**Background**

State plant-protection services send two-person teams to treat small, wet or steep fields that a tractor can't enter. They buy equipment by tender, issue it to districts and expect the teams to look after it. They need a battery-powered quadcopter that sprays crops and folds for the ride in a pickup.

**Goals**

- Carry 22 kg of spray liquid.
- Hover with a full tank for at least 7 minutes on one battery, with a fifth of the charge left.
- Have a total thrust of at least 1.8 times the loaded weight.
- Spray at least 7 L/min in total.
- Fold, change the battery and take off the tank by hand, without tools.
- Hold its height over the crop, warn of obstacles ahead and send the pilot a live picture.

**Constraints**

- Folded, with propellers fitted: at most 1.1 m × 1.1 m, and 0.6 m high.
- At most 32 kg with battery and an empty tank, so that two people can lift it.
- The teams' chargers serve 14-cell lithium packs of 51.8 V.
- The districts stock 110-degree flat-fan tips of size 025. Everything under spray pressure must stand 4 bar.
- It lands on rough ground at 0.5 m/s with a full tank, without lasting damage.
- It works in pesticide mist and dust and is hosed down daily. The electronics must stay dry.
- 600 aircraft a year.
- The maker is a mid-sized drone builder with its own assembly, wiring and test floor. Its regular suppliers cover machining, sheet metal, castings, plastics and rubber, composites, tube work, circuit boards, surface treatment and catalogue drives and sensors.

# The design

**What 22 kg of liquid asks of four rotors**

I plan for 27.2 kg empty, so the loaded aircraft weighs 49.2 kg, or 483 N: 121 N a rotor in hover. Each motor can give 265 N, so the total is 1,060 N, 2.2 times the weight. That 265 N at the end of an arm is the load case for everything inboard of it. The others are a landing with a full tank and somebody lifting the empty aircraft by its motors.

**Rotor size decides the flight time**

A 1,016 mm propeller sweeps 0.81 m², and 121 N through it takes about 0.95 kW of ideal power. With losses I estimate 33 A a rotor at 51.8 V, 132 A in all. Four fifths of a 22 Ah pack then last 17.6 Ah / 132 A = 8 minutes. Propellers of 762 mm would make a smaller aircraft, but hover power rises as the diameter falls, and the time drops to 6 minutes. A 16 Ah pack, though lighter, also ends near 6.

The motors stand on a 1,114 mm square, which leaves 98 mm between neighbouring discs. The front discs come close to the tank's flanks, so its cheeks are scooped out to clear the tips by about 25 mm.

The drive is a direct outrunner of 80 rpm/V, rated 7 N m lasting and 12.9 N m peak. Hover at 2,400 rpm takes about 5.8 N m if motor and controller are 85% efficient. Scaled to 265 N this becomes 12.7 N m, so full thrust has almost no torque in reserve and is for seconds only. Of the two 6902 bearings the lower one takes the whole lift, against a static rating of over 2 kN.

**Folding sideways**

Fixed arms lose at once: over the motors they measure 1,114 + 115 = 1,229 mm. A rear arm that folds down reaches 432 mm beyond the joint from a pin 287 mm above the ground. The legs would have to grow by 145 mm, and the 520 mm height would pass 600. So the arms swing sideways about vertical pins, up to 145 degrees. One pair goes to its stop and the other lies beside it at about 120.

At full thrust a rear joint carries 265 N × 0.355 m = 94 N m. The 6 mm pin has play and carries none of it. A collar on an M54 × 1.5 thread draws the two faces together and bridges them as a sleeve, with 0.1 mm of play. Drawn up with 10 N m it pulls with about 1.3 kN, and the slope of its thread pushes it back with 0.3 N m. That pull holds the faces shut up to 1.3 kN × 26 mm = 34 N m, and hover already brings 43. Whether thread and lip stand this parting in every flight has to be worked out; if not, the joint needs a stronger clamp. Should vibration overcome the friction, a plain collar could work loose and let its arm fold in the air. So each has a catch: an M4 thumb screw through its wall, whose brass tip presses on the tongue's head wherever the collar comes up tight. Turned in with 0.3 N m it resists about 1.5 N m, and one turn back frees the collar. Fork, tongue and collar are turned 6061-T6, hard anodised because they rub. The arm is a bought 40 × 36 mm carbon tube; where it leaves the joint's socket it sees 265 N × 0.277 m / 2,160 mm³ = 34 MPa. The stress at the cable slot's corners is still to be worked out.

**Two plates and a web**

At the frame's edge a rear arm brings 265 N × 0.556 m = 147 N m. A plastic tub alone would creep under that at its screws. I put a 2 mm aluminium plate above and below it, 47 mm apart between their middles. They take the moment as a couple of 3.1 kN, about 0.8 kN for each of an arm's four screws. Metal sleeves run from plate to plate, so no arm screw clamps plastic.

The tub between them is the web. At 600 a year one PA6-GF30 moulding is worth its tool, since it also forms the sump's well, two electronics bays and the cable ways. The plates are screwed to it through slots, which allow for its shrinkage and swelling. The arm roots and leg sockets, 2,400 a year of each, are die-cast in A380, with draft and a core that draws out; their fits are machined.

**A tank that drains to one point**

With a flat underside, the last litre would lie about 7 mm deep and run from the outlet whenever the aircraft tilts. A sump through the frame, 184 × 164 mm, keeps that litre about 40 mm deep over the strainer. The battery then hangs under the tail, behind the sump, and balances much of it. The tank is HDPE, 3 mm thick and rotationally moulded, which gives a hollow body with a hand hole from a simple mould. It rests on sponge strips and is held by two thumb screws from below.

**Eight tips, two pumps**

An 025 tip passes about 1 L/min at 3 bar, so 7 L/min takes eight tips, two under each motor. Two diaphragm pumps of 4 L/min and 4 bar feed them through push-in fittings rated at 10 bar. Pumps, flow meter, camera and forward radar share a 3 mm folded plate under the nose, closed into a box by a second plate.

The drop rods are 126 mm long. Folding takes the nozzles over the skids with 11 mm to spare, of which droop, leg give and tolerances may use about 8.5. Rods 3 mm longer could touch.

**Blades that hinge**

Each blade pulls an estimated 5 kN at full thrust. Its 8 mm shoulder screw is held at both ends, which gives 5,000 N / (2 × 50 mm²) = 50 MPa in shear. Bending governs, with 17 N m / 50 mm³ = 340 MPa against a yield of about 1,100. The blades are moulded in PPS-GF40, stiff and unaffected by water. A bronze bush spreads the pull over the eye, and the sections are thickest at a quarter of the chord to keep the mass forward against flutter.

**Legs and battery cage**

Legs and skids are 18 × 2.5 mm aluminium tube, bent or sawn, with the skids 570 mm apart. The battery stands on a folded tray on four posts, open to the rear. A strap and a thumb screw hold it.

**Leads and hoses across a fold**

Two power leads, a signal lead and an 8 mm hose run inside each arm. A loose coil on both sides of the joint pays out what a fold takes. The power pair is twisted through the root so that its field largely cancels at the compass. A board in the tail bay feeds the arms from bolted terminals; their plus is M5 and minus M6, so a plus lug won't take a minus screw. Both main terminals are M6, so the main leads can be swapped; their successors need unlike threads. Four motors at peak draw 432 A, below the plug's 500 A peak but far above the 180 A rating of the board's main terminals, so their heating must be tested. A terminal that overheats can start a fire or bring the aircraft down, so the main ones must give way to a type rated for 432 A over those seconds, which may need a larger board. Both bays have foam seals, rubber grommets and membrane vents.

**Order of assembly and service**

The belly plate goes under the frame first. The finished arms are set in from above and screwed from below; landing gear, cage and nose follow from below, then boards and leads, the deck, battery and tank, and the propellers last. The deck comes off without freeing arms or legs, and each bay has its own cover.

**Check against the brief**

- Payload 22 kg: met in lift; the tank's fill of 22 L is to be tested.
- Hover of 7 minutes: 8 by estimate, to be tested.
- Thrust 1.8 times the weight: missed until the main terminals are changed. The motors' rating gives 2.2, but 1.8 already draws about 320 A through terminals rated for 180; to be tested with the new ones' heating.
- Flow of 7 L/min: the tips pass about 7.9 at 3 bar; whether the pumps reach that flow at that pressure is to be tested.
- 110-degree tips of size 025: met, all eight are of that type.
- 4 bar: pumps and push-in fittings are rated for it; hoses and nozzle bodies are to be tested.
- Fold, battery and tank without tools: met in layout; whether a hand can draw the collars up with the planned 10 N m is to be tested.
- Height hold, obstacle warning, picture: two radars and a camera are fitted; performance to be tested.
- Folded size of 1.1 × 1.1 × 0.6 m: met, about 0.95 × 0.94 m over the blades and 0.52 m high.
- Mass of 32 kg: met, 27.2 kg planned. A sum over the pieces may reach 28.5.
- 51.8 V chargers: met, the lithium pack has 14 cells.
- Landing at 0.5 m/s: missed on rough ground, which can break the nozzle tips until the drop rods are shorter; the legs are to be tested. I expect the legs to take a set above about 0.8 m/s, so the controller must limit the descent.
- Mist, dust and hosing down: the bays, the electronics outside them and the plastics are to be tested; the blackened steel screws would rust and need a zinc-flake coating.
- 600 a year: the processes suit it; not costed.

These weak spots stay open. The collars' catches hold by friction, which has to be tested under vibration. A catch can't feel tightness and can be forgotten, so collars and catches must be checked before each flight: a collar that works loose can let its arm fold in the air. Each joint needs a switch that bars the start while its collar is loose. Folded arms need a strap for transport, which has to be added. The nozzle tips stand only 35 mm above the ground. Rough ground can break them, so the rods must become shorter; landing and spray trials have to show by how much. The arms have no fuses of their own, because a quadcopter falls if one opens. The pack's fuse must therefore clear a short in an arm before its leads burn, yet carry the 432 A of full thrust, and its rating has to be worked out for both. The nose box should resonate near 95 Hz, which the blades' beat crosses at 2,850 rpm, between hover and full thrust. It must be stiffened past full thrust's 120 Hz or be shown to stand the shaking. Blade flutter and the moulded eye's lasting strength must be tested before the first flight.

Six changes are open: the main terminals, the drop rods, the pack's fuse, the joints' switches, the transport strap and the screws' coating. None of them is in the model that follows, and it can't be released before all six are made.

design.py (build123d, millimetres) builds the pieces and their assembly, and ends with product, the parts list, where each made piece names the folder of its shop programs. Its other words: bodies: what moves as one, the first standing still; joins: how the copies of a body hold; joints: a tree, each at 0 in the pose drawn; stops: copies that meet at the end of a range; cables: drawn only; order: each copy with the way it comes from, and how far; show: about six seconds of the product at work; carries: the load of its use; yearly: how many are made in a year; spec: the ratings, loads, sizes and flows of such a product; drives: what moves each axis; tools: tool points with their payload; balances: it walks, flies, swims or balances. Part 1 of 4:

FILE: design.py
"""Folding four-rotor crop sprayer. The nose points to -Y, +X is the aircraft's left, the rotor centre stands over the origin."""

from functools import cache
from math import acos, asin, atan2, cos, degrees, hypot, pi, radians, sin, sqrt, tan

from build123d import *


# Layout
WHEELBASE, PROP_D, ARM_Z = 1575, 1016, 305
FRONT, REAR = -1, 1
CORNERS = [(1, FRONT), (-1, FRONT), (1, REAR), (-1, REAR)]  # side and end of arms 1 to 4
ARM_SWEEP = {FRONT: 40.5, REAR: 43}  # degrees from abeam
ARM_REACH = {FRONT: 310, REAR: 355}  # joint face to motor
PROP_ANGLES = [49, -45, -50, 46]
CLEAR = {3: 3.4, 4: 4.5, 5: 5.5, 6: 6.6}
PITCH = {3: 0.5, 4: 0.7, 5: 0.8, 6: 1, 8: 1.25}
CLINCH_D = {3: 4.2, 4: 5.4, 6: 8.75}

# Frame and deck
FRAME_Z, FRAME_H, WALL, DECK_T, DRAFT = 281, 45, 3, 2, 1
FLOOR_Z, DECK_Z, BELLY_Z = FRAME_Z + WALL, FRAME_Z + FRAME_H, FRAME_Z - DECK_T  # deck and belly plate take the arms' moments; the moulding between them is the web
NOSE_Y, NOSE_R, TAIL_Y, TAIL_X, TAIL_R, WAIST_X, WAIST_Y, SHOULDER = -312, 45, 262, 108, 25, 146, 108, 36
WELL_X, WELL_FRONT, WELL_REAR, WELL_R, RIB = 98, -201, 102, 24, 2.4
BRIDGE, SUMP_PLAY = (-30, 6), 2.5  # floor strip that the sump backs onto, and its room ahead and aside
TRUSS_Y, TRUSS_Z, TRUSS_BAR = (-98, 76), (6, 39), 5
RIB_H = 9
TANK_SCREW, TANK_SCREW_L, GUIDE_BOSS_D = (132, -110), 60, 12  # two thumb screws draw the tank onto the deck from below
FLOOR_RIBS = [((100, y), (144, y)) for y in (TANK_SCREW[1], -10, 82)] + [((39, -310), (39, -264)), ((0, 104), (0, 160)), ((50, 104), (50, 160))]
DECK_SCREWS = [(58, -305.5), (103, -60), (103, 50), (82, 255)]
DECK_SLOT = 6.5  # both plates are screwed to these bosses; the slots point at the frame's middle, so that the moulding may be 0.3 % off its size
INSERT_HOLE, SPRUE, SPRUE_D = (5, 10), (0, sum(BRIDGE) / 2), 4
BOSS_D, BOARD_BOSS_D, BOARD_BOSS_H = 10, 8, 6
HOSE_HOLE, HOSE_HOLE_D = (120, -140), 28
NOSE_HOLE, REAR_HOLE, LEAD_HOLE_D = (86, -216), (127, -30), 16  # cable ways in the floor, outside the bays
DRAIN, DRAIN_D = (96, 245), 6
PAD_L, PAD_W, PAD_T = 170, 20, 3
TANK_PAD_L, TANK_PAD_T, TANK_GAP = 70, 8, 6  # sponge strips, squeezed to the gap, keep the tank 3 mm off screw heads and covers
SLEEVE_OD, SLEEVE_TAP, LEG_POST_FLATS = 10, 14, 12  # sleeves and posts stand between belly plate and deck, so that their screws clamp metal only
FLOOR_CLEAR, BELLY_CLEAR = {4: 9, 5: 11.5}, 2  # the floor stays clear of sleeves, posts and screw heads, and the belly plate of all that stands out under the floor
WAY_COLLAR = 1.5  # a collar of the moulding lines the belly plate's hole for each hose and lead

# Sealed bays for the avionics and the power board
BAY_X, BAYS = 68, {FRONT: (-264, WELL_FRONT - RIB / 2), REAR: (WELL_REAR + RIB / 2, TAIL_Y - 2.5 - RIB / 2)}  # the middle lines of their walls
BAY_GASKET_W, BAY_GASKET_T, BAY_TOP, COVER_GASKET_T, COVER_GAP = 5, 3, DECK_Z - 2, 1.5, 1  # both foams are squeezed by a third; the bay gaskets are stuck under the deck
BAY_VENTS, BAY_VENT_D, BAY_VENT_HEAD = [(50, -250), (25, 130)], 6, 11
HATCHES, HATCH_W, HATCH_R = {FRONT: (-260, -214), REAR: (150, 246)}, 128, 6
COVER_W, COVER_LAP, COVER_SCREW_X, COVER_SCREW_Y, COUNTERSINK_D = 140, 5, 52, {FRONT: (-272, -208), REAR: (144, 252)}, 6.8
LEAD_D, ARM_LEAD_D, MAIN_LEAD_D, PLUG_HOLE = 3, 6, 8, 9  # a thin lead's plug passes this hole
NOSE_COLUMNS, LEAD_ROWS = [-214 - 6.5 * k for k in range(4)], (313.5, 319.5)
TAIL_COLUMNS, TAIL_LEAD_Y, TAIL_ROWS, MAIN_COLUMNS, MAIN_ROW = (116, 126), 135, {REAR: 297.5, FRONT: 308}, (240, 224), 306
GROMMET_T, GROMMET_WEB, GROMMET_LIP, GROMMET_GRIP = 7, 3, 1.5, 0.3  # split grommets, wedged into notches of the side walls
NOSE_GROMMET = [(y, z, LEAD_D) for y in NOSE_COLUMNS for z in LEAD_ROWS]  # each hole as (y, z, diameter)
TAIL_GROMMET = [(y, z, ARM_LEAD_D) for y in TAIL_COLUMNS for z in TAIL_ROWS.values()] + [(TAIL_LEAD_Y, z, LEAD_D) for z in (TAIL_ROWS[REAR], LEAD_ROWS[1])]
MAIN_GROMMET = [(y, MAIN_ROW, MAIN_LEAD_D) for y in MAIN_COLUMNS]

# Arm root
ROOT_FACE, ROOT_IN, ROOT_W, ROOT_WALL = 201, 45, 56, 2.5  # joint face to frame, length inside the frame
ROOT_H, NOTCH_W, NOTCH_DRAFT = FRAME_H - WALL, ROOT_W - 0.4, 3  # the root's drafted foot lies in a notch of the rim
ROOT_BIG_D, ROOT_NECK_D, ROOT_BORE, BOND_GAP = 70, 42.4, 33, 0.05
ROOT_BOLTS = [(x, -ROOT_FACE - back) for x in (-19.5, 19.5) for back in (10, 37)]

# Folding joint; Z runs out along the arm from the joint face, X points to the pin
TUBE_D, TUBE_BORE, SOCKET_D, SLEEVE_D, HEAD_D, WAY_D = 40, 36, 40.1, 46, 52, 26
FORK_L, TONGUE_L, SOCKET_FLOOR, HEAD_L = 76, 78, 22, 17
LOCK_D, LOCK_PITCH, LOCK_THREAD = 54, 1.5, (-21, -8.5)  # the collar is a union nut: it runs on the fork, and its lip draws the tongue's head onto the joint face
PIN_X, PIN_D, PIN_L, PIN_PLAY, KNUCKLE_R, TONGUE_W, KNUCKLE_PLAY = 18, 6, 30, 0.2, 6.5, 20, 0.1  # the play leaves the pin unloaded while the joint is locked
KNUCKLE_FILLET, RECESS_X, RECESS_R, RECESS_DEPTH, FOLD = 5.2, 3.5, 4, 11, 145
FORK_SCREW_Z, TONGUE_SCREW_Z, KEY_SCREW, RING_GROOVES = -66, 74, 3, (45, 57)  # short screws key each tube against turning
GROOVE_W, GROOVE_D = 2.4, 45.4  # shallow vees, which the collar's O-ring rides over without leaving the metal
COLLAR_D, COLLAR_END_D, COLLAR_FROM, COLLAR_TO, COLLAR_END, COLLAR_TRAVEL = 62, 58, -20, 24, 6, 46.5
LOCK_RELIEF, RING_SEAT_D, RING_SEAT, RING_CORD = (-7, -4), 49.3, (19.3, 22), 2  # an O-ring in the lip brakes the collar against vibration and keeps spray out
FLUTES, FLUTE_D, FLUTE_DEPTH = 12, 10, 1.5
CATCH_D, CATCH_L, CATCH_Z, CATCH_ANGLE, CATCH_HEAD = 4, 8, 11.5, 165, (16, 6)  # a thumb screw between two flutes clamps the collar to the tongue's head, on the side away from the pin

# Arm tip; X runs out along the arm from the motor's axis
TUBE_END, CABLE_SLOT_X, HOSE_NOTCH = 55, -106, 11
MOUNT_L, MOUNT_D, MOUNT_TOP, MOUNT_W, MOUNT_FLANGE = 80, 46, 26, 68, 4
KEEL_W, KEEL_Z, KEEL_FOOT, SLIT, EAR_T = 12, -35, 3.5, 2, 5
MOUNT_SIDE_X, CLAMP_X, CLAMP_Z, KEEL_SCREW_X, MOTOR_BOLT = (-30, 0, 30), 14, -29, 27, 28
MOUNT_SLOT_X, MOUNT_SLOT = 15, (22, 6)
MOTOR_D, MOTOR_BASE_D, MOTOR_H, MOTOR_SKIRT, SHAFT_D = 112, 115, 44, 14, 15
STATOR_D, STATOR_H, STATOR_Z, SLOTS, POLES = 101, 18, 15, 36, 42
BEARING_D, BEARING_W, BEARING_Z = 28, 7, (6, 27)  # 6902
ESC_FROM, ESC_TO, ESC_W, ESC_TOP, STRAP_X, STRAP_W, STRAP_T, STRAP_EAR, STRAP_GAP = -182, -62, 50, 46, -170, 12, 1.5, 29, 0.5
LAMP_D, LAMP_SKIRT, LAMP_WALL, LENS_H, LAMP_SCREW_X, LAMP_LEAD_Y, LAMP_BOARD_D, BOARD_T = 48, 14, 2.5, 19, 13, 12, 38, 1.6
HOLDER_FLANGE, HOLDER_L, HOLDER_CONE, HOLDER_SEAT, HOLDER_BOLT = 4.5, 65, 20, 25, 48
ROD_D, ROD_WALL, ROD_L, ROD_SLOT = 16, 1.5, 126, (44, 72)  # the nozzles pass over the skids while an unlocked arm hangs in its hinge's play and the legs bear a full tank
NOZZLE_Z = KEEL_Z - HOLDER_SEAT - ROD_L
NOZZLE_GRIP, NOZZLE_FORK, NOZZLE_SPLAY, NOZZLE_LEG = 18, 45, 38, 22
UNION_AT, UNION_TILT, UNION_L = (40, 0, -92), 32, 34

# Propeller
PIVOT_X, HUB_L, HUB_W, HUB_T, POST_X, HUB_SCREW, PLATE_T = 38, 104, 28, 15, (9, 19), (14, 8), 4
ROOT_T, ROOT_D, PIVOT_D, PIVOT_L, PTFE_T, WAVE_GAP = 15, 36, 8, 25, 1, 0.7
EYE_T, EYE_BOSS_D, EYE_BUSH_D = 5.6, 19, 12  # a bronze bush, bonded into a tall boss, spreads the pull over the eye
PIVOT_SINK = 3.2  # hub and plate both hold the shoulder, which takes a blade's 5 kN in double shear
HUB_H = HUB_T + 2 * PTFE_T + ROOT_T + WAVE_GAP
HUB_Z = MOUNT_TOP + MOTOR_H
BLADE_CONE = 1  # a neck as thin as the mould allows rises outward, so that the blade's pull offsets half of its lift
BLADE_FOLD, BLADE_NOSE = 108, 0.15  # the leading edge is rounded over this share of the chord
BLADE_CREST = 0.25  # the section is thickest at this share of the chord, which keeps its mass forward against flutter
# span from the pivot, chord ahead of and behind the span line, pitch angle, thickness, land at the trailing edge
BLADE_ROWS = [(9, 13.2, 13.2, 0, 5.3, 5.3), (24, 14.2, 14.5, 2, 5.8, 5.7), (48, 17, 23, 10, 5.8, 4), (82, 19, 39, 17, 5.8, 1.6), (125, 22, 53, 17, 5.8, 1), (180, 22, 50, 14, 5.8, 1),
              (260, 20, 41, 11, 5.4, 1), (340, 17, 32, 9, 4.5, 1), (410, 14, 24, 8, 3.3, 1), (450, 11, 20, 7, 2.5, 1), (PROP_D / 2 - PIVOT_X, 4, 14, 7, 1.9, 1)]

# Landing gear
LEG_D, LEG_WALL, LEG_R, LEG_LEAN, LEG_RAKE, SKID_X, SKID_Z = 18, 2.5, 60, 34, 43, 285, 15
LEG_TOP_Y = {FRONT: -258, REAR: 196}
SKID_END_Y = {FRONT: -312, REAR: 244}
KNEE_DOWN, KNEE_BACK = 188, 19  # the front knee: distance down the leg's plane, and angle of the shin
LEG_SEAT, LEG_SOCKET_L, LEG_SOCKET_D, LEG_FLANGE, LEG_NOSE, LEG_BORE, LEG_LUG = 22, 54, 24, 6, 26, 18.1, (15, 21, 45)
COUPLER_D, COUPLER_L, COUPLER_SCREW = 30, 40, 10

# Battery cage and nose
SHEET_T, SHEET_R, NOSE_T = 2, 2, 3  # each sheet is bent to a radius of its thickness
TRAY_Z, TRAY_W, TRAY_Y, TRAY_LIP, STOP_W, STOP_H = 154, 216, (-18, 246), 10, 140, 82
POST_D, CAGE_POSTS = 10, [(93, -8), (93, 232)]
BATTERY, BATTERY_STRAP_Z, BATTERY_STRAP_W = (172, 236, 106), 215, 32
BATTERY_Y = TRAY_Y[0] - SHEET_R
KNOB_Y, TERRAIN_Y, TERRAIN_SCREW_X = 222, 165, 28
PLATE_Y, PLATE_NECK, PLATE_W, PLATE_Z, PLATE_FOOT, PUMP_WINDOW = -304, 74, 190, (171, 226), 37, (61, 185)
STAY_WINDOW_Z, STAY_WINDOW = 242, (44, 28)  # a second plate behind the pumps closes a box, whose first mode, 95 Hz, lies over rotor speed and the blades' beat in hover
NOSE_POST, PLATE_BOLT, STAY_BOLT = (26, -290), (26, -271), (52, -271)  # two posts tie both feet to the deck
PUMP_X, PUMP_Z, PUMP_DEPTH, PUMP_SCREW, PORT_Z = 72, 198, 44, (16, 19), 205
CAMERA_Z, CAMERA_LAMP_X, CAMERA_SCREW_X, RADAR_Z, RADAR_SCREW, METER_SCREW_X = 255, 36, 18, 180, (29, (177, 195)), 11
RADAR_LEAD_Z = 231  # a bushing guards the lead from the plate
AERIAL_Y, AERIAL_Z, AERIAL_L = 90, 313, 140
MAST_BACK, MAST_Z, MAST_D, MAST_RUN, MAST_RISE, MAST_R = 20, 308, 8, (20, 44, 22), 50, 24
MAST_FOOT, MAST_BOLT_Z, MAST_LEAD = (8, 16, 32), 11, 16  # two bolts hold the foot upright on the rim, and a cross screw the mast in the foot
PUCK_SOCKET, PUCK_STEM, PUCK_SCREW = 10, 7, 5  # a cross screw sets the compass to its heading

# Boards
BOARD_Y, BOARD_SIZE, BOARD_SCREW, POWER_BOARD_T = 208, (124, 84), (56, 36), 2
PLUS, MINUS = 1, -1
TERMINALS, TERMINAL_H, TERMINAL_PITCH, TERMINAL_HOLE = {5: (10, 4), 6: (13, 5)}, 10, 2.54, 1.48  # press-fit terminals by their thread: width, and pins in a row
ARM_THREAD, MAIN_THREAD = {PLUS: 5, MINUS: 6}, 6  # an arm's red lug doesn't take the screw of a minus terminal
ARM_TERMINAL_X, ARM_TERMINAL_Y = {FRONT: {MINUS: 8, PLUS: 20}, REAR: {PLUS: 32, MINUS: 44}}, {MINUS: -34, PLUS: -8}
MAIN_TERMINALS = {pole: (x, y - BOARD_Y) for pole, x, y in zip((PLUS, MINUS), (-26, -9), MAIN_COLUMNS)}
LUG_T, ARM_LUG, MAIN_LUG = 2, (11, 26, 6.8, 4.8, 9), (12, 30, 7.5, 5.5, 11)  # tube lugs of 10 and 16 mm2: width, length, tube, bore, barrel
XT30_PITCH, AUX_PLUGS = 5, [(54, 8), (-54, 8), (41, 30)]
BUSH_BACK, BUSH_HOLE = (39, 22), 14  # the main leads leave by the rim, clear of the battery's way out; their lugs pass these holes
BOARD_Z = FLOOR_Z + BOARD_BOSS_H
CONTROLLER_Y, MODULE_X, MODULE_Y = -230, 51, -225.5
PLUG_AT, PLUG_WAY = Vector(-222, 292, 182), Vector(-0.5, -0.1, -0.86).normalized()

# Tank
TANK_Z, TANK_WALL = DECK_Z + DECK_T + TANK_GAP, 3
SUMP_X, SUMP_Y, SUMP_Z, SUMP_R, SUMP_FLUTES, OUTLET_Y, OUTLET_D = 92, (-195, -31), 110, 16, (-135, -75), -150, 34
STRAINER_D, STRAINER_PITCH, STRAINER_NECK, BOSS_FLANGE = 40, 2, 15, 3
LEVEL_AT, LEVEL_D, WELD_HOLE_D = (-52, -150), 12, 18  # the level switch stands in the sump's floor
NECK_AT, NECK_TILT, NECK_BOSS_D, NECK_D, NECK_H, NECK_PITCH = (0, 152, 477), 11, 122, 108, 17, 3
CAP_H, CAP_WALL, CAP_RIBS, CAP_SEAT, CAP_RELIEF, GASKET_D, GASKET_T = 19.5, 2.5, 16, 2, (108.4, 3), 104.2, 2
VENT_D, VENT_BORE = 10, 4.5  # lets in 8 L of air a minute
HANDLE_AT, HANDLE_SIZE, HANDLE_TILT, HANDLE_FLARE = (-112, 479), (108, 40), -7, 48
SCOOP_Z, SCOOP_R, TIP_ROOM = 394, 38, 27  # the cheeks are scooped out round the front propellers
# station, half the section from under the deck up to the crown as (x, z), height of the spine
TANK_ROWS = [
    (-298, (56, 300), (54, 300), (50, 300), (46, 300), (40, 300), (34, 300), (27, 300), (19, 300), (10, 300), 300),
    (-314, (78, 302), (82, 312), (82, 322), (77, 328), (69, 330), (60, 331), (49, 332), (35, 332), (18, 332), 332),
    (-317, (88, 304), (96, 324), (96, 342), (92, 352), (85, 357), (75, 361), (62, 365), (44, 369), (22, 372), 372),
    (-296, (112, 306), (125, 328), (127, 354), (120, 370), (105, 376), (90, 380), (74, 385), (52, 390), (25, 394), 396),
    (-256, (145, 308), (160, 329), (159, 366), (154, 386), (135, 390), (112, 396), (88, 407), (60, 421), (28, 433), 436),
    (-216, (162, 308), (180, 330), (192, 378), (193, 393), (158, 398), (128, 409), (98, 427), (62, 456), (28, 482), 487),
    (-178, (160, 308), (178, 332), (201, 392), (200, 402), (162, 412), (130, 424), (100, 444), (58, 480), (28, 515), 520),
    (-140, (148, 308), (164, 332), (194, 396), (192, 408), (160, 416), (128, 426), (100, 446), (54, 476), (28, 518), 522),
    (-112, (135, 308), (148, 332), (160, 374), (158, 386), (134, 398), (118, 416), (104, 446), (50, 470), (27, 515), 519),
    (-30, (128, 308), (143, 332), (152, 370), (152, 381), (118, 398), (116, 438), (112, 448), (46, 458), (26, 498), 501),
    (60, (126, 308), (141, 332), (155, 376), (155, 387), (121, 400), (123, 438), (119, 447), (56, 450), (28, 473), 476),
    (150, (130, 308), (144, 332), (165, 384), (165, 394), (126, 404), (129, 437), (125, 445), (68, 446), (30, 456), 457),
    (220, (112, 308), (124, 332), (147, 384), (147, 394), (111, 404), (113, 433), (109, 441), (60, 444), (30, 450), 451),
    (274, (82, 306), (90, 330), (110, 380), (110, 391), (80, 402), (82, 428), (78, 436), (44, 438), (22, 440), 441),
    (292, (66, 304), (74, 326), (88, 372), (86, 384), (66, 392), (61, 400), (51, 404), (34, 406), (17, 407), 407),
    (278, (56, 302), (60, 314), (64, 328), (60, 334), (52, 337), (44, 339), (36, 340), (25, 340), (13, 340), 340),
    (258, (46, 300), (44, 300), (42, 300), (38, 300), (33, 300), (28, 300), (22, 300), (15, 300), (8, 300), 300)]

X, Y, Z = Vector(1, 0, 0), Vector(0, 1, 0), Vector(0, 0, 1)
UP, CUT = (Align.CENTER, Align.CENTER, Align.MIN), Mode.SUBTRACT


# Places

def both(points):
    """Points of the left side, and their twins on the right."""
    return [(side * x, *rest) for x, *rest in points for side in (1, -1)]


def tip_plane(side, end):
    out = Vector(side * cos(radians(ARM_SWEEP[end])), end * sin(radians(ARM_SWEEP[end])), 0)
    return Plane((side * WHEELBASE / sqrt(8), end * WHEELBASE / sqrt(8), ARM_Z), x_dir=out, z_dir=Z)


def joint_plane(side, end):
    tip = tip_plane(side, end)
    return Plane(tip.origin - tip.x_dir * ARM_REACH[end], x_dir=tip.y_dir * -side * end, z_dir=tip.x_dir)


def in_plan(side, end, x, z):
    """Where a point of a joint's own X and Z lies, seen from above."""
    point = joint_plane(side, end).from_local_coords((x, 0, z))
    return point.X, point.Y


LEG_DROP = (BELLY_Z - SKID_Z) / cos(radians(LEG_LEAN))
LEG_DIP = degrees(asin(cos(radians(LEG_LEAN)) * cos(radians(LEG_RAKE))))


def leg_plane(side, end):
    """The plane in which a leg is bent: X away from the skid's middle, Y up its slope."""
    slope = Vector(-side * sin(radians(LEG_LEAN)), 0, cos(radians(LEG_LEAN)))
    return Plane(Vector(side * SKID_X, LEG_TOP_Y[end], SKID_Z) + slope * LEG_DROP, x_dir=Y * end, z_dir=(Y * end).cross(slope))


def socket_plane(side, end):
    leg = leg_plane(side, end)
    down = leg.x_dir * sin(radians(LEG_RAKE)) - leg.y_dir * cos(radians(LEG_RAKE))
    return Plane(leg.origin, x_dir=Z.cross(down), z_dir=down)


LEG_SEAT_PLANE = Plane((0, 0, 0), x_dir=X, z_dir=(0, cos(radians(LEG_DIP)), -sin(radians(LEG_DIP))))  # the flange's top, in the socket
_SHARED = [LEG_SEAT_PLANE.to_local_coords(socket_plane(1, REAR).to_local_coords(Vector(*in_plan(1, REAR, x, z), BELLY_Z))) for x, z in ROOT_BOLTS if x < 0]
LEG_BOLTS = both([(abs(p.X), p.Y) for p in _SHARED])  # a rear socket shares two bolts with the arm root over it


def leg_bolts(side, end):
    """The socket's screws that are not root bolts, seen from above."""
    points = [socket_plane(side, end).from_local_coords(LEG_SEAT_PLANE.from_local_coords((x, y, 0))) for x, y in LEG_BOLTS]
    taken = [Vector(*in_plan(side, end, x, z), BELLY_Z) for x, z in ROOT_BOLTS]
    return [(p.X, p.Y) for p in points if min((p - q).length for q in taken) > 1]


NECK = Plane(NECK_AT, x_dir=X, z_dir=(0, sin(radians(NECK_TILT)), cos(radians(NECK_TILT))))
NOSE_PLATE = Plane((0, PLATE_Y, 0), x_dir=-X, z_dir=Y)
TAIL_SIDE = (Vector(TAIL_X, TAIL_Y) - Vector(*in_plan(1, REAR, -SHOULDER, -ROOT_FACE))).normalized()


def on_rim(point, out, z):
    """A plane on the frame's drafted rim, with X pointing out of it."""
    lean = tan(radians(DRAFT))
    return Plane(Vector(point) + Z * z - out * (DECK_Z - z) * lean, x_dir=out - Z * lean, z_dir=Z + out * lean)


MAST = on_rim(Vector(in_plan(1, REAR, -SHOULDER, -ROOT_FACE)) + TAIL_SIDE * MAST_BACK, TAIL_SIDE.cross(Z), MAST_Z)
MIRROR_TAIL = Vector(-TAIL_SIDE.X, TAIL_SIDE.Y)
BUSHES = [on_rim(Vector(in_plan(-1, REAR, -SHOULDER, -ROOT_FACE)) + MIRROR_TAIL * back, Z.cross(MIRROR_TAIL), MAIN_ROW) for back in BUSH_BACK]
AERIALS = [on_rim((side * WAIST_X, AERIAL_Y), X * side, AERIAL_Z) for side in (1, -1)]
TAIL = on_rim((0, TAIL_Y), Y, ARM_Z)


# Features that many pieces share

def outline(points, radius=0, plane=Plane.XY):
    """A closed sketch through the points, with one corner radius or one for each corner."""
    with BuildSketch(plane) as sketch:
        Polygon(*points, align=None)
        for point, r in zip(points, radius if isinstance(radius, list) else [radius] * len(points)):
            if r:
                fillet(sketch.vertices().sort_by_distance((*point, 0))[0], r)
    return sketch.sketch


def turned(profile, mode=Mode.ADD):
    """Revolves a profile of (diameter, z) about Z."""
    revolve(outline([(d / 2, z) for d, z in profile], plane=Plane.XZ), Axis.Z, mode=mode)


def peg(at, way, d, length, mode=Mode.ADD, draft=0):
    """A round boss, or a hole if it is cut, along a direction from a point or from each of a list of points."""
    planes = [Plane(Vector(point), z_dir=way) for point in (at if isinstance(at, list) else [at])]
    add([Solid.make_cone(d / 2, d / 2 - length * tan(radians(draft)), length, p) if draft else Solid.make_cylinder(d / 2, length, p) for p in planes], mode=mode)


def level(points, z):
    return [(x, y, z) for x, y in points]


def block(x, y, z, radius=0, mode=Mode.ADD, draft=0):
    """A block between two values on each axis, with its upright edges rounded."""
    corners = [(min(x), min(y)), (max(x), min(y)), (max(x), max(y)), (min(x), max(y))]
    extrude(outline(corners, radius, Plane.XY.offset(z[0])), abs(z[1] - z[0]), dir=Z * (1 if z[1] > z[0] else -1), taper=draft, mode=mode)


def across(width):
    return -width / 2, width / 2


def folded(base, flanges, t=SHEET_T):
    """Sheet metal: the base on XY, and flanges (start, end, sketch) bent up by 90 degrees from its edges, which run anticlockwise."""
    extrude(base, t, dir=Z)
    for start, end, sketch in flanges:
        start, along = Vector(start), Vector(end) - Vector(start)
        out, centre = along.normalized().cross(Z), start + Z * 2 * t
        edge = Face(Wire.make_polygon([start, start + along, start + along + Z * t, start + Z * t]))
        add(Solid.revolve(edge, 90, Axis(centre, -along)))
        add(Solid.extrude(Plane(centre + along / 2 + out * t, x_dir=along, z_dir=out) * sketch.face(), out * t))


# Frame

@cache
def frame_outline(inset=0):
    nose, ahead = Vector(*in_plan(1, FRONT, 0, -ROOT_FACE)), joint_plane(1, FRONT).x_dir
    half = [((nose + ahead * ((NOSE_Y - nose.Y) / ahead.Y)).X, NOSE_Y), in_plan(1, FRONT, SHOULDER, -ROOT_FACE), (WAIST_X, -WAIST_Y), (WAIST_X, WAIST_Y),
            in_plan(1, REAR, SHOULDER, -ROOT_FACE), in_plan(1, REAR, -SHOULDER, -ROOT_FACE), (TAIL_X, TAIL_Y)]
    radii = [NOSE_R, 6, 12, 12, 6, 6, TAIL_R]
    with BuildSketch() as sketch:
        add(outline(half + [(-x, y) for x, y in half[::-1]], radii + radii[::-1]))
        if inset:
            offset(amount=-inset)
    return sketch.sketch


def frame_tub(inset):
    """The frame's outer form, or with an inset the room in it."""
    with BuildPart() as tub:
        extrude(frame_outline(inset).moved(Pos(0, 0, DECK_Z)), FRAME_H - inset, dir=-Z, taper=DRAFT)
    return tub.part


def truss_windows():
    (y0, y1), (z0, z1) = TRUSS_Y, (FRAME_Z + z for z in TRUSS_Z)
    ym, zm, slope = (y0 + y1) / 2, (z0 + z1) / 2, (z1 - z0) / (y1 - y0)
    dz = TRUSS_BAR / 2 * sqrt(1 + slope ** 2)
    dy = dz / slope
    return [[(y0 + dy, z0), (y1 - dy, z0), (ym, zm - dz)], [(y1 - dy, z1), (y0 + dy, z1), (ym, zm + dz)],
            [(y0, z1 - dz), (y0, z0 + dz), (ym - dy, zm)], [(y1, z0 + dz), (y1, z1 - dz), (ym + dy, zm)]]


GUIDE_X, GUIDE_Y, GUIDE_R = SUMP_X + SUMP_PLAY, SUMP_Y[0] - SUMP_PLAY, SUMP_R + SUMP_PLAY
ROOT_BOLT_PLACES = [in_plan(*corner, x, z) for corner in CORNERS for x, z in ROOT_BOLTS]
POST_PLACES, PLATE_BOLTS = [p for corner in CORNERS for p in leg_bolts(*corner)] + both([NOSE_POST]), both([PLATE_BOLT, STAY_BOLT])
FLOOR_OPENINGS = (GUIDE_Y, BRIDGE[0]), (BRIDGE[1], WELL_REAR - 2)
FLOOR_WAYS = [(both([HOSE_HOLE]), HOSE_HOLE_D), (both([NOSE_HOLE]) + [REAR_HOLE], LEAD_HOLE_D)]
BOARD_SCREWS = both([(BOARD_SCREW[0], way * BOARD_SCREW[1]) for way in (-1, 1)])
MAST_BOLTS, MAST_HOLE = [MAST.origin + MAST.z_dir * z for z in across(2 * MAST_BOLT_Z)], MAST.origin + TAIL_SIDE * MAST_LEAD - MAST.z_dir * MAST_BOLT_Z
RIM_HOLES = [*[(bolt, -MAST.x_dir, 4.2) for bolt in MAST_BOLTS], (MAST_HOLE, -MAST.x_dir, PLUG_HOLE), (TAIL.origin, -TAIL.x_dir, PLUG_HOLE)]  # the mast's foot, its lead, the status lamp's lead
RIM_HOLES += [(bush.origin, -bush.x_dir, BUSH_HOLE) for bush in BUSHES]  # round, without the bushings' two flats


def root_notches():
    notch = [(way * NOTCH_W / 2, z - ROOT_FACE) for way, z in ((-1, -6), (1, -6), (1, 4), (-1, 4))]
    return [outline([in_plan(*corner, *p) for p in notch], plane=Plane.XY.offset(FLOOR_Z)).face() for corner in CORNERS]


def bay_outline(end, grow):
    (y0, y1), x = BAYS[end], BAY_X + grow
    return [(-x, y0 - grow), (x, y0 - grow), (x, y1 + grow), (-x, y1 + grow)]


def bay_rebates():
    return [outline(bay_outline(end, BAY_GASKET_W / 2), 1, Plane.XY.offset(BAY_TOP)).face() for end in BAYS]


def grommet_notch(holes):
    """Both ends and the floor of the notch round a grommet's holes."""
    return min(y - d / 2 for y, _, d in holes) - GROMMET_WEB, max(y + d / 2 for y, _, d in holes) + GROMMET_WEB, min(z - d / 2 for _, z, d in holes) - GROMMET_WEB


def frame_moulding():
    ribs = sorted({((side * a[0], a[1]), (side * b[0], b[1])) for a, b in FLOOR_RIBS for side in (1, -1)})
    with BuildPart() as frame:
        add(frame_tub(0))
        add(frame_tub(WALL), mode=CUT)
        block(across(2 * (WELL_X + RIB)), (WELL_FRONT - RIB, WELL_REAR + RIB), (DECK_Z, FLOOR_Z), WELL_R + RIB, draft=-0.6)
        block(across(2 * WELL_X), (WELL_FRONT, WELL_REAR), (DECK_Z, FLOOR_Z), WELL_R, CUT, draft=0.6)
        for y in FLOOR_OPENINGS:
            block(across(2 * GUIDE_X), y, (FRAME_Z, FLOOR_Z), GUIDE_R, CUT)
        with BuildSketch(Plane.XY.offset(FLOOR_Z)):
            for (x0, y0), (x1, y1) in ribs:
                with Locations(((x0 + x1) / 2, (y0 + y1) / 2)):
                    Rectangle(abs(x1 - x0) or 2, abs(y1 - y0) or 2)
        extrude(amount=RIB_H, taper=DRAFT)
        extrude(root_notches(), ROOT_H, dir=Z, taper=-NOTCH_DRAFT, mode=CUT)
        for end, span in BAYS.items():  # the well's wall closes each bay's inner end
            far = span[end == REAR]
            block(across(2 * BAY_X + RIB), (far - RIB / 2, far + RIB / 2), (BAY_TOP, FLOOR_Z), draft=-0.6)
            for side in (1, -1):
                block((side * BAY_X - RIB / 2, side * BAY_X + RIB / 2), span, (BAY_TOP, FLOOR_Z), draft=-0.6)
        extrude(bay_rebates(), DECK_Z - BAY_TOP, dir=Z, mode=CUT)
        for holes, sides in ((NOSE_GROMMET, (1, -1)), (TAIL_GROMMET, (1, -1)), (MAIN_GROMMET, (-1,))):
            y0, y1, low = grommet_notch(holes)
            for side in sides:
                block((side * (BAY_X - RIB), side * (BAY_X + RIB)), (y0, y1), (BAY_TOP, low), mode=CUT, draft=0.6)
        peg(level(both([TANK_SCREW]), FLOOR_Z), Z, GUIDE_BOSS_D + 0.8, ROOT_H, draft=0.6)
        peg(level(both([TANK_SCREW]), FRAME_Z), Z, CLEAR[6] + 0.8, FRAME_H, CUT, draft=0.55)
        peg(level(both(DECK_SCREWS), FLOOR_Z), Z, BOSS_D + 0.8, ROOT_H, draft=0.6)  # cored right through, with an insert at each end
        for x, y in both(DECK_SCREWS):  # each is tied to the wall beside it
            to_wall = ((x, x / abs(x) * (WELL_X + 1)), (y - 4, y + 4)) if WELL_FRONT < y < WELL_REAR else ((x - 4, x + 4), (y, NOSE_Y + 2 if y < 0 else TAIL_Y - 2))
            block(*to_wall, (FLOOR_Z, DECK_Z), draft=0.55)
        peg(level(both(DECK_SCREWS), FRAME_Z), Z, INSERT_HOLE[0], FRAME_H, CUT, draft=0.6)
        for z, way in ((DECK_Z, -Z), (FRAME_Z, Z)):
            peg(level(both(DECK_SCREWS), z), way, *INSERT_HOLE, CUT)
        peg((*SPRUE, FRAME_Z), -Z, SPRUE_D, DECK_T, draft=3)  # the sprue's stump
        for places, d in FLOOR_WAYS:
            peg(level(places, FRAME_Z), -Z, d + 2 * WAY_COLLAR, DECK_T)
            peg(level(places, FLOOR_Z), -Z, d, WALL + DECK_T, CUT, draft=1)
        peg([(x, BOARD_Y + y, FLOOR_Z) for x, y in BOARD_SCREWS], Z, BOARD_BOSS_D + 0.4, BOARD_BOSS_H, draft=2)
        peg([(x, BOARD_Y + y, BOARD_Z) for x, y in BOARD_SCREWS], -Z, 4, 7, CUT)
        for side in (1, -1):
            wall = Plane.YZ.offset(side * (WAIST_X - WALL - 1))
            extrude([outline(window, 1, wall).face() for window in truss_windows()], WALL + 2, dir=X * side, taper=-DRAFT, mode=CUT)
            peg((side * (WAIST_X - WALL - 1), AERIAL_Y, AERIAL_Z), X * side, 6.5, WALL + 2, CUT)
        for places, d in ((ROOT_BOLT_PLACES + POST_PLACES + both(CAGE_POSTS), FLOOR_CLEAR[5]), (PLATE_BOLTS, FLOOR_CLEAR[4]), (both([DRAIN]), DRAIN_D), (BAY_VENTS, BAY_VENT_D)):
            peg(level(places, FRAME_Z), Z, d, WALL, CUT)
    return frame.part


def make_frame():
    with BuildPart() as frame:
        add(frame_moulding())
        for at, way, d in RIM_HOLES:
            peg(at - way, way, d, WALL + 3, CUT)
    return frame.part


def cover_screws(end):
    return [(x, y) for y in COVER_SCREW_Y[end] for x in (-COVER_SCREW_X, 0, COVER_SCREW_X)]


def hatch(end):
    (y0, y1), x = HATCHES[end], HATCH_W / 2
    return outline([(-x, y0), (x, y0), (x, y1), (-x, y1)], HATCH_R)


def well_opening(y0, y1):
    return outline([(-GUIDE_X, y0), (GUIDE_X, y0), (GUIDE_X, y1), (-GUIDE_X, y1)], GUIDE_R)


BELLY_OPENINGS = (GUIDE_Y - 1, BRIDGE[0] + 1), FLOOR_OPENINGS[1]  # the sump bears on the moulding, not on the plate's edge
TOP_SCREWS, COVER_SCREWS = ROOT_BOLT_PLACES + POST_PLACES, cover_screws(FRONT) + cover_screws(REAR)


def frame_plate(openings, holes):
    """Deck or belly plate; holes are (places, diameter)."""
    with BuildSketch() as sketch:
        add(frame_outline())
        add(openings, mode=CUT)
        for places, d in ((TOP_SCREWS, CLEAR[5]), (both([TANK_SCREW]), CLEAR[6]), *holes):
            with Locations(*places):
                Circle(d / 2, mode=CUT)
        for x, y in both(DECK_SCREWS):
            with Locations((x, y)):
                SlotOverall(DECK_SLOT, CLEAR[4], rotation=degrees(atan2(y - (NOSE_Y + TAIL_Y) / 2, x)), mode=CUT)
    return sketch.sketch


def deck_sketch():
    return frame_plate([well_opening(GUIDE_Y, FLOOR_OPENINGS[1][1]), *(hatch(end) for end in HATCHES)], [(COVER_SCREWS, CLINCH_D[3])])


def belly_sketch():
    passing = [*[(places, d + 2 * WAY_COLLAR) for places, d in FLOOR_WAYS], (both([DRAIN]), DRAIN_D), (BAY_VENTS, BAY_VENT_HEAD), ([SPRUE], SPRUE_D)]
    return frame_plate([well_opening(*y) for y in BELLY_OPENINGS], [(both(CAGE_POSTS), CLEAR[5]), (PLATE_BOLTS, CLEAR[4]), *[(places, d + BELLY_CLEAR) for places, d in passing]])


def make_belly_plate():
    with BuildPart() as plate:
        extrude(belly_sketch(), DECK_T, dir=Z)
    return plate.part


def make_deck():
    with BuildPart() as deck:
        extrude(deck_sketch(), DECK_T, dir=Z)
    return deck.part


def cover_sketch(end, hole=CLEAR[3]):
    y0, y1 = COVER_SCREW_Y[end]
    with BuildSketch() as sketch:
        with Locations((0, (y0 + y1) / 2)):
            RectangleRounded(COVER_W, y1 - y0 + 2 * COVER_LAP, HATCH_R)
        with Locations(*cover_screws(end)):
            Circle(hole / 2, mode=CUT)
    return sketch.sketch


def cover(end):
    with BuildPart() as plate:
        extrude(cover_sketch(end), DECK_T, dir=Z)
        peg(level(cover_screws(end), DECK_T), -Z, COUNTERSINK_D, (COUNTERSINK_D - CLEAR[3]) / 2, CUT, draft=45)
    return plate.part


def make_nose_cover():
    return cover(FRONT)


def make_tail_cover():
    return cover(REAR)


def cover_gasket_sketch(end):
    return cover_sketch(end) - hatch(end)


def bay_gasket_sketch(end):
    return outline(bay_outline(end, BAY_GASKET_W / 2), 1) - outline(bay_outline(end, -BAY_GASKET_W / 2), 1)


def gasket(sketch, thickness):
    with BuildPart() as foam:
        extrude(sketch, thickness, dir=Z)
    return foam.part


def make_nose_cover_gasket():
    return gasket(cover_gasket_sketch(FRONT), COVER_GASKET_T)


def make_tail_cover_gasket():
    return gasket(cover_gasket_sketch(REAR), COVER_GASKET_T)


def make_nose_bay_gasket():
    return gasket(bay_gasket_sketch(FRONT), BAY_GASKET_T)


def make_tail_bay_gasket():
    return gasket(bay_gasket_sketch(REAR), BAY_GASKET_T)


def grommet(holes):
    """X = 0 in the wall's middle; its lips lie on both faces of the wall. The knife cuts that let the leads in close up, and aren't drawn"""
    y0, y1, low = grommet_notch(holes)
    with BuildPart() as rubber:
        block(across(GROMMET_T), (y0 - GROMMET_GRIP, y1 + GROMMET_GRIP), (low - GROMMET_GRIP, BAY_TOP))
        for way in (1, -1):
            block((way * RIB / 2, way * GROMMET_T / 2), (y0 - GROMMET_LIP, y1 + GROMMET_LIP), (low - GROMMET_LIP, BAY_TOP))
        for y, z, d in holes:
            peg((-GROMMET_T, y, z), X, d, 2 * GROMMET_T, CUT)
    return rubber.part


def make_nose_grommet():
    return grommet(NOSE_GROMMET)


def make_tail_grommet():
    return grommet(TAIL_GROMMET)


def make_main_grommet():
    return grommet(MAIN_GROMMET)


def tapped_ends(length, depth):
    """M5 in both ends of a post that stands on Z = 0."""
    for z, way in ((0, Z), (length, -Z)):
        peg((0, 0, z), way, 5, depth, CUT)
        peg((0, 0, z), way, 4.2, depth + TAP_ROOM, CUT)


TAP_ROOM, SPIGOT_LEAD = 3, [(SLEEVE_OD - 1, 0), (SLEEVE_OD, 0.5)]


def make_root_sleeve():
    """Bonded into the arm root; its foot stands out through the floor, onto the belly plate."""
    with BuildPart() as sleeve:
        turned([(0, 0), *SPIGOT_LEAD, (SLEEVE_OD, FRAME_H), (0, FRAME_H)])
        tapped_ends(FRAME_H, SLEEVE_TAP)
    return sleeve.part


def make_leg_post():
    """Carries a screw of a leg socket, or of the nose, from the belly plate up to the deck."""
    with BuildPart() as post:
        with BuildSketch(Plane.XY.offset(WALL)):
            RegularPolygon(LEG_POST_FLATS / 2, 6, major_radius=False)
        extrude(amount=ROOT_H)
        turned([(0, 0), *SPIGOT_LEAD, (SLEEVE_OD, WALL), (0, WALL)])
        tapped_ends(FRAME_H, SLEEVE_TAP)
    return post.part


# Arms

def root_room():
    """What the core forms: it draws out toward the frame."""
    far = -ROOT_FACE - ROOT_IN
    with BuildPart() as room:
        turned([(0, far), (ROOT_BIG_D - 2 * ROOT_WALL + 1, far), (ROOT_BIG_D - 2 * ROOT_WALL - 1, -ROOT_FACE), (ROOT_BORE + 1.5, -FORK_L - 4), (ROOT_BORE, -SOCKET_FLOOR), (0, -SOCKET_FLOOR)])
        block(across(ROOT_W - 2 * ROOT_WALL - 1), across(ROOT_H - 2 * ROOT_WALL), (far, -SOCKET_FLOOR), 4, Mode.INTERSECT, draft=0.55)
    return room.part


def root_casting(stock=0):
    far, lean = -ROOT_FACE - ROOT_IN, ROOT_H / 2 * tan(radians(2))
    with BuildPart() as root:
        turned([(0, far), (ROOT_BIG_D, far), (ROOT_BIG_D, -ROOT_FACE), (ROOT_NECK_D, -FORK_L), (TUBE_D + 2 * stock, -FORK_L), (TUBE_D + 2 * stock, -SOCKET_FLOOR), (0, -SOCKET_FLOOR)])
        half = [(ROOT_W / 2 - lean, -ROOT_H / 2), (ROOT_W / 2, 0), (ROOT_W / 2 - lean, ROOT_H / 2)]
        extrude(outline(half + [(-x, y) for x, y in half[::-1]]), -far, dir=-Z, mode=Mode.INTERSECT)
        add(root_room(), mode=CUT)
    return root.part


def make_arm_root():
    with BuildPart() as root:
        add(root_casting())
        turned([(TUBE_D - 1, -SOCKET_FLOOR), (TUBE_D + 1, -SOCKET_FLOOR), (TUBE_D + 1, -SOCKET_FLOOR - 1)], CUT)
        for x, z in ROOT_BOLTS:
            peg((x, -ROOT_H, z), Y, SLEEVE_OD + BOND_GAP, 2 * ROOT_H, CUT)
        peg((-TUBE_D, 0, FORK_SCREW_Z), X, KEY_SCREW + 0.2, 2 * TUBE_D, CUT)
    return root.part


def sleeve_bore(way, length):
    """Socket for the tube, then the way for the cables; way is -1 in the fork and 1 in the tongue."""
    steps = [(SOCKET_D + 1, length), (SOCKET_D, length - 0.5), (SOCKET_D, SOCKET_FLOOR), (TUBE_BORE, SOCKET_FLOOR), (WAY_D, SOCKET_FLOOR - 10), (WAY_D, -KNUCKLE_R)]
    return [(d, way * z) for d, z in steps]


FORK_SKIN = [(HEAD_D, KNUCKLE_R), (HEAD_D, LOCK_THREAD[1] + 1.7), (LOCK_D, LOCK_THREAD[1]), (LOCK_D, LOCK_THREAD[0]), (LOCK_D - 2, LOCK_THREAD[0] - 1), (SLEEVE_D, LOCK_THREAD[0] - 3),
             (SLEEVE_D, -FORK_L + 1), (SLEEVE_D - 2, -FORK_L)]
TONGUE_SKIN = [(HEAD_D, -KNUCKLE_R), (HEAD_D, HEAD_L - 0.5), (HEAD_D - 1, HEAD_L), (SLEEVE_D, HEAD_L), (SLEEVE_D, TONGUE_L - 0.5), (SLEEVE_D - 1, TONGUE_L)]

def knuckle_path(way):
    """The side outline round the pin as (x, z): from the joint face over the knuckle to the bevel that stops the fold. Three arcs by three points each, then a line."""
    bevel, lift = radians(90 - FOLD / 2), asin(KNUCKLE_FILLET / (KNUCKLE_R + KNUCKLE_FILLET))
    polar = lambda r, a: Vector(PIN_X + r * cos(a), -way * r * sin(a))
    foot, first, last = (KNUCKLE_R + KNUCKLE_FILLET) * cos(lift), pi, bevel - pi / 2
    blend = lambda a, b: (c := polar(KNUCKLE_R + KNUCKLE_FILLET, b)) + ((polar(foot, a) + polar(KNUCKLE_R, b)) / 2 - c).normalized() * KNUCKLE_FILLET
    return [polar(foot, first), blend(first, first - lift), polar(KNUCKLE_R, first - lift), polar(KNUCKLE_R, (first + last) / 2),
            polar(KNUCKLE_R, last + lift), blend(last, last + lift), polar(foot, last), polar(30, last)]


def hinge_half(skin, way, length, screw_z):
    path = knuckle_path(way)
    with BuildPart() as half:
        turned(skin + sleeve_bore(way, length))
        for z in RING_GROOVES:
            turned([(GROOVE_D, way * z), (2 * SLEEVE_D - GROOVE_D, way * z - GROOVE_W), (2 * SLEEVE_D - GROOVE_D, way * z + GROOVE_W)], CUT)
        with BuildSketch(Plane.XZ):
            with BuildLine():
                for k in (0, 2, 4):
                    ThreePointArc(*path[k:k + 3])
                Polyline(path[6], path[7], (COLLAR_D, path[7].Y), (COLLAR_D, -way * 10), (-COLLAR_D, -way * 10), (-COLLAR_D, 0), path[0])
            make_face()
        extrude(amount=COLLAR_D, both=True, mode=CUT)
        peg((-COLLAR_D, 0, screw_z), X, KEY_SCREW, 2 * COLLAR_D, CUT)
    return half.part


def make_hinge_fork():
    with BuildPart() as fork:
        add(hinge_half(FORK_SKIN, -1, FORK_L, FORK_SCREW_Z))
        block((0, COLLAR_D), across(TONGUE_W + 2 * KNUCKLE_PLAY), (-RECESS_DEPTH, 10), mode=CUT)
        peg((PIN_X, -COLLAR_D, 0), Y, PIN_D + BOND_GAP, 2 * COLLAR_D, CUT)
    return fork.part


def make_hinge_tongue():
    with BuildPart() as tongue:
        add(hinge_half(TONGUE_SKIN, 1, TONGUE_L, TONGUE_SCREW_Z))
        for way in (1, -1):
            block((RECESS_X, COLLAR_D), (way * TONGUE_W / 2, way * COLLAR_D), (-10, RECESS_DEPTH), RECESS_R, CUT)
        peg((PIN_X, -COLLAR_D, 0), Y, PIN_D + PIN_PLAY, 2 * COLLAR_D, CUT)
    return tongue.part


COLLAR_SKIN = [(COLLAR_END_D - 1, COLLAR_FROM), (COLLAR_END_D, COLLAR_FROM + 0.5), (COLLAR_END_D, COLLAR_FROM + COLLAR_END), (COLLAR_D, COLLAR_FROM + COLLAR_END + 2),
               (COLLAR_D, COLLAR_TO - COLLAR_END - 2), (COLLAR_END_D, COLLAR_TO - COLLAR_END), (COLLAR_END_D, COLLAR_TO - 1), (COLLAR_END_D - 2, COLLAR_TO)]
COLLAR_LAND, COLLAR_LIP, RELIEF_D = HEAD_D + 0.15, SLEEVE_D + 0.25, LOCK_D + 0.3  # the hard anodising takes 0.05 of each play
COLLAR_BORE = [(COLLAR_LIP, COLLAR_TO), (COLLAR_LIP, RING_SEAT[1]), (RING_SEAT_D, RING_SEAT[1]), (RING_SEAT_D, RING_SEAT[0]), (COLLAR_LIP, RING_SEAT[0]), (COLLAR_LIP, HEAD_L), (COLLAR_LAND, HEAD_L),
               (COLLAR_LAND, LOCK_RELIEF[1]), (RELIEF_D, LOCK_RELIEF[1]), (RELIEF_D, LOCK_RELIEF[0]), (LOCK_D, LOCK_RELIEF[0]), (LOCK_D, COLLAR_FROM)]
FLUTE_R = (COLLAR_D + FLUTE_D) / 2 - FLUTE_DEPTH
CATCH_WAY = X.rotate(Axis.Z, CATCH_ANGLE)


def make_lock_collar():
    with BuildPart() as collar:
        turned(COLLAR_SKIN + COLLAR_BORE)
        with PolarLocations(FLUTE_R, FLUTES):
            Cylinder(FLUTE_D / 2, 3 * COLLAR_TO, mode=CUT)
        peg(Z * CATCH_Z, CATCH_WAY, CATCH_D, COLLAR_D, CUT)
    return collar.part


def mount_section(bore):
    """The extruded section, as (y, z): a ring with a flange for the motor and a keel for the drop rod."""
    ear = KEEL_W / 2 + SLIT + EAR_T
    with BuildSketch() as section:
        Circle(MOUNT_D / 2)
        add(outline([(-MOUNT_W / 2, MOUNT_TOP), (-MOUNT_W / 2, MOUNT_TOP - MOUNT_FLANGE), (-22, MOUNT_TOP - MOUNT_FLANGE), (-16, 14), (16, 14), (22, MOUNT_TOP - MOUNT_FLANGE),
                     (MOUNT_W / 2, MOUNT_TOP - MOUNT_FLANGE), (MOUNT_W / 2, MOUNT_TOP)], [1, 1, 0, 0, 0, 0, 1, 1]))
        add(outline([(-KEEL_W / 2, 0), (-KEEL_W / 2, KEEL_Z + KEEL_FOOT), (-ear, KEEL_Z + KEEL_FOOT), (-ear, KEEL_Z), (ear, KEEL_Z), (ear, 0)], [1, 0, 1, 1, 1, 1]))
        Circle(bore / 2, mode=CUT)
    return section.sketch


MOTOR_BOLTS = both([(MOTOR_BOLT, MOTOR_BOLT), (MOTOR_BOLT, -MOTOR_BOLT)])


def make_motor_mount():
    with BuildPart() as mount:
        extrude(Plane.YZ * mount_section(SOCKET_D), MOUNT_L / 2, both=True)
        block(across(MOUNT_L), (KEEL_W / 2, KEEL_W / 2 + SLIT), (0, KEEL_Z), mode=CUT)
        for x, y in MOTOR_BOLTS:
            peg((x, y, MOUNT_TOP), -Z, CLEAR[4], MOUNT_FLANGE, CUT)
        peg([(x, -MOUNT_D, 0) for x in MOUNT_SIDE_X], Y, KEY_SCREW, 2 * MOUNT_D, CUT)
        with BuildSketch(Plane.XZ):
            with Locations(*both([(MOUNT_SLOT_X, 0)])):
                SlotOverall(*MOUNT_SLOT, rotation=90)
        extrude(amount=MOUNT_D, both=True, mode=CUT)
        for way in (1, -1):
            peg((way * CLAMP_X, -KEEL_W / 2, CLAMP_Z), Y, 4, KEEL_W, CUT)
            peg((way * CLAMP_X, KEEL_W / 2, CLAMP_Z), Y, CLEAR[4], SLIT + EAR_T, CUT)
            peg((way * KEEL_SCREW_X, 0, KEEL_Z), Z, 4, -KEEL_Z - 10, CUT)
    return mount.part


STRAP_TOP = TUBE_D / 2 - 1


def make_controller_strap():
    r, t, tip = TUBE_D / 2, STRAP_T, STRAP_EAR + 5
    with BuildPart() as strap:
        with BuildSketch(Plane.YZ):
            with BuildLine():
                for side in (1, -1):
                    FilletPolyline((side * r, 0), (side * r, STRAP_TOP), (side * tip, STRAP_TOP), radius=2 * t)
                    FilletPolyline((side * (r + t), 0), (side * (r + t), STRAP_TOP - t), (side * tip, STRAP_TOP - t), radius=t)
                    Line((side * tip, STRAP_TOP), (side * tip, STRAP_TOP - t))
                for radius in (r, r + t):
                    ThreePointArc((-radius, 0), (0, -radius), (radius, 0))
            make_face()
        extrude(amount=STRAP_W / 2, both=True)
        for side in (1, -1):
            peg((0, side * STRAP_EAR, STRAP_TOP), -Z, CLEAR[3], t, CUT)
    return strap.part


def make_lamp_holder():
    """A cap on the tube's end; Z runs out along the arm from that end, Y points up."""
    with BuildPart() as holder:
        turned([(0, LAMP_WALL), (LAMP_D - 2, LAMP_WALL), (LAMP_D - 1.4, -LAMP_SKIRT), (TUBE_D + 0.5, -LAMP_SKIRT), (TUBE_D + 0.15, 0), (0, 0)])
        for side in (1, -1):
            peg((side * LAMP_SCREW_X, 0, 0), -Z, 6.4, 6, draft=1)
            peg((side * LAMP_SCREW_X, 0, LAMP_WALL), -Z, 2.4, 9, CUT)
        block(across(HOSE_NOTCH), (-LAMP_D, -12), (0, -LAMP_SKIRT), mode=CUT, draft=-3)
        peg((0, LAMP_LEAD_Y, 0), Z, 9, LAMP_WALL, CUT)  # for the plug on the board's back
    return holder.part


LENS_SEAT = 15  # where the screw heads bear


def make_lamp_lens():
    with BuildPart() as lens:
        turned([(LAMP_D, 0), (LAMP_D - 1.5, LENS_H - 6), (LAMP_D - 9, LENS_SEAT), (16, LENS_SEAT), (10, LENS_H), (0, LENS_H), (0, LENS_H - 2.2), (8.6, LENS_H - 2.2), (14.6, LENS_SEAT - 2.2),
                (LAMP_D - 10, LENS_SEAT - 2.2), (LAMP_D - 6, LENS_H - 7.5), (LAMP_D - 4.8, 0)])
        for place in PolarLocations((LAMP_D - 1) / 2, 10):
            peg(place.position, Z, 3, LENS_H - 7, draft=4)
        for side in (1, -1):
            peg((side * LAMP_SCREW_X, 0, LENS_SEAT - 1), -Z, 7, LENS_SEAT - 1 - BOARD_T, draft=1)
            peg((side * LAMP_SCREW_X, 0, BOARD_T), Z, 3.5, LENS_H, CUT, draft=0.7)
    return lens.part


def make_lamp_board():
    with BuildPart() as board:
        Cylinder(LAMP_BOARD_D / 2, BOARD_T, align=UP)
        for side in (1, -1):
            peg((side * LAMP_SCREW_X, 0, 0), Z, 3.2, BOARD_T, CUT)
    return board.part


HOLDER_WAIST = ROD_D + 8 - 2 * (HOLDER_BOLT - HOLDER_CONE - 3) / (HOLDER_L - HOLDER_CONE)
LEG_LUG_SEAT = LEG_LUG[0] / 2 + (LEG_SOCKET_L - LEG_LUG[2] + 3.5) * tan(radians(0.6))


def holder_moulding():
    with BuildPart() as holder:
        extrude(outline([(-34, -7), (-12, -20), (12, -20), (34, -7), (34, 7), (12, 20), (-12, 20), (-34, 7)], 6), HOLDER_FLANGE, dir=-Z, taper=2)
        turned([(0, -1), (38, -1), (37, -HOLDER_FLANGE - 4), (ROD_D + 8, -HOLDER_CONE), (ROD_D + 6, -HOLDER_L), (0, -HOLDER_L)])
        turned([(0, 0), (31.5, 0), (30.5, -HOLDER_FLANGE - 3), (ROD_D + 1, -HOLDER_CONE + 1), (ROD_D - 4, -HOLDER_CONE - 1), (ROD_D - 4.2, -HOLDER_SEAT), (ROD_D + 0.1, -HOLDER_SEAT),
                (ROD_D + 0.85, -HOLDER_L), (0, -HOLDER_L)], CUT)
        for way in (1, -1):
            peg((way * KEEL_SCREW_X, 0, 0), -Z, CLEAR[4], HOLDER_FLANGE, CUT)
    return holder.part


def make_rod_holder():
    with BuildPart() as holder:
        add(holder_moulding())
        peg((-ROD_D, 0, -HOLDER_BOLT), X, CLEAR[3], 2 * ROD_D, CUT)
    return holder.part


ROD_SLOT_W, ROD_SCREW = 8.5, 11


def make_drop_rod():
    with BuildPart() as rod:
        turned([(ROD_D, 0), (ROD_D, -ROD_L), (ROD_D - 2 * ROD_WALL, -ROD_L), (ROD_D - 2 * ROD_WALL, 0)])
        with BuildSketch(Plane.YZ):
            with Locations((0, -sum(ROD_SLOT) / 2)):
                SlotOverall(ROD_SLOT[1] - ROD_SLOT[0], ROD_SLOT_W, rotation=90)
        extrude(amount=ROD_D, mode=CUT)
        peg((-ROD_D, 0, HOLDER_SEAT - HOLDER_BOLT), X, CLEAR[3], 2 * ROD_D, CUT)
        peg((0, 0, ROD_SCREW - ROD_L), X, CLEAR[3], ROD_D, CUT)
    return rod.part


# Propellers

HUB_SCREWS = both([HUB_SCREW, (HUB_SCREW[0], -HUB_SCREW[1])])


def make_prop_hub():
    with BuildPart() as hub:
        with BuildSketch():
            SlotOverall(HUB_L, HUB_W)
        extrude(amount=HUB_T)
        for way in (1, -1):
            block([way * x for x in POST_X], across(HUB_W), (HUB_T, HUB_H))
            peg((way * PIVOT_X, 0, 0), Z, 6, HUB_T, CUT)
            peg((way * PIVOT_X, 0, HUB_T), -Z, PIVOT_D, PIVOT_SINK, CUT)
        for x, y in HUB_SCREWS:
            peg((x, y, 0), Z, CLEAR[4], HUB_H, CUT)
        peg((0, 0, 0), Z, SHAFT_D + 0.1, HUB_T, CUT)
    return hub.part


def prop_plate_sketch(pivot=PIVOT_D + 0.1):
    with BuildSketch() as sketch:
        SlotOverall(HUB_L - 2, HUB_W - 2)
        Circle(6, mode=CUT)
        with Locations(*HUB_SCREWS):
            Circle(CLEAR[4] / 2, mode=CUT)
        with Locations(*both([(PIVOT_X, 0)])):
            Circle(pivot / 2, mode=CUT)
    return sketch.sketch


def make_prop_plate():
    with BuildPart() as plate:
        extrude(prop_plate_sketch(), PLATE_T)
    return plate.part


def chord_point(row, hand, ahead, above):
    """A point of a blade's section; hand 1 turns anticlockwise, seen from above."""
    angle = radians(row[3])
    return Vector(row[0], hand * (ahead * cos(angle) - above * sin(angle)), ahead * sin(angle) + above * cos(angle)).rotate(Axis.Y, -BLADE_CONE)


def camber_point(row, hand, s, above=0):
    """A point over the camber line; s runs from the leading edge at 0 to the trailing edge at 1."""
    _, lead, trail, pitch, _, _ = row
    return chord_point(row, hand, lead - s * (lead + trail), min(pitch / 7, 1) * 0.12 * (lead + trail) * s * (1 - s) + above)


def blade(hand, eye=EYE_BUSH_D + BOND_GAP):
    sections = []
    for row in BLADE_ROWS:
        thick, land = row[4:]
        points = []
        for k in range(-7, 8):
            s = 1 - cos(k * pi / 14)
            nose = sqrt(1 - max(1 - s / BLADE_NOSE, 0) ** 2)
            swell = sqrt(s / BLADE_CREST) * (max(1 - s, 0) / (1 - BLADE_CREST)) ** ((1 - BLADE_CREST) / BLADE_CREST / 2)
            half = ((thick - land) * swell + land * nose) / 2
            points.append(camber_point(row, hand, s, half if k > 0 else -half))
        sections.append(Wire([Edge.make_spline(points, parameters=list(range(15))), Edge.make_line(points[-1], points[0])]))
    with BuildPart() as part:
        add(Solid.make_loft(sections))
        for way in (1, -1):
            peg((0, 0, 0), Z.rotate(Axis.Y, -BLADE_CONE) * way, ROOT_D, EYE_T / 2, draft=2.5)
            peg((0, 0, 0), Z * way, EYE_BOSS_D, ROOT_T / 2, draft=1)
        peg((0, 0, -ROOT_T), Z, eye, 2 * ROOT_T, CUT)
    return part.part


def make_blade_ccw():
    return blade(1)


def make_blade_cw():
    return blade(-1)
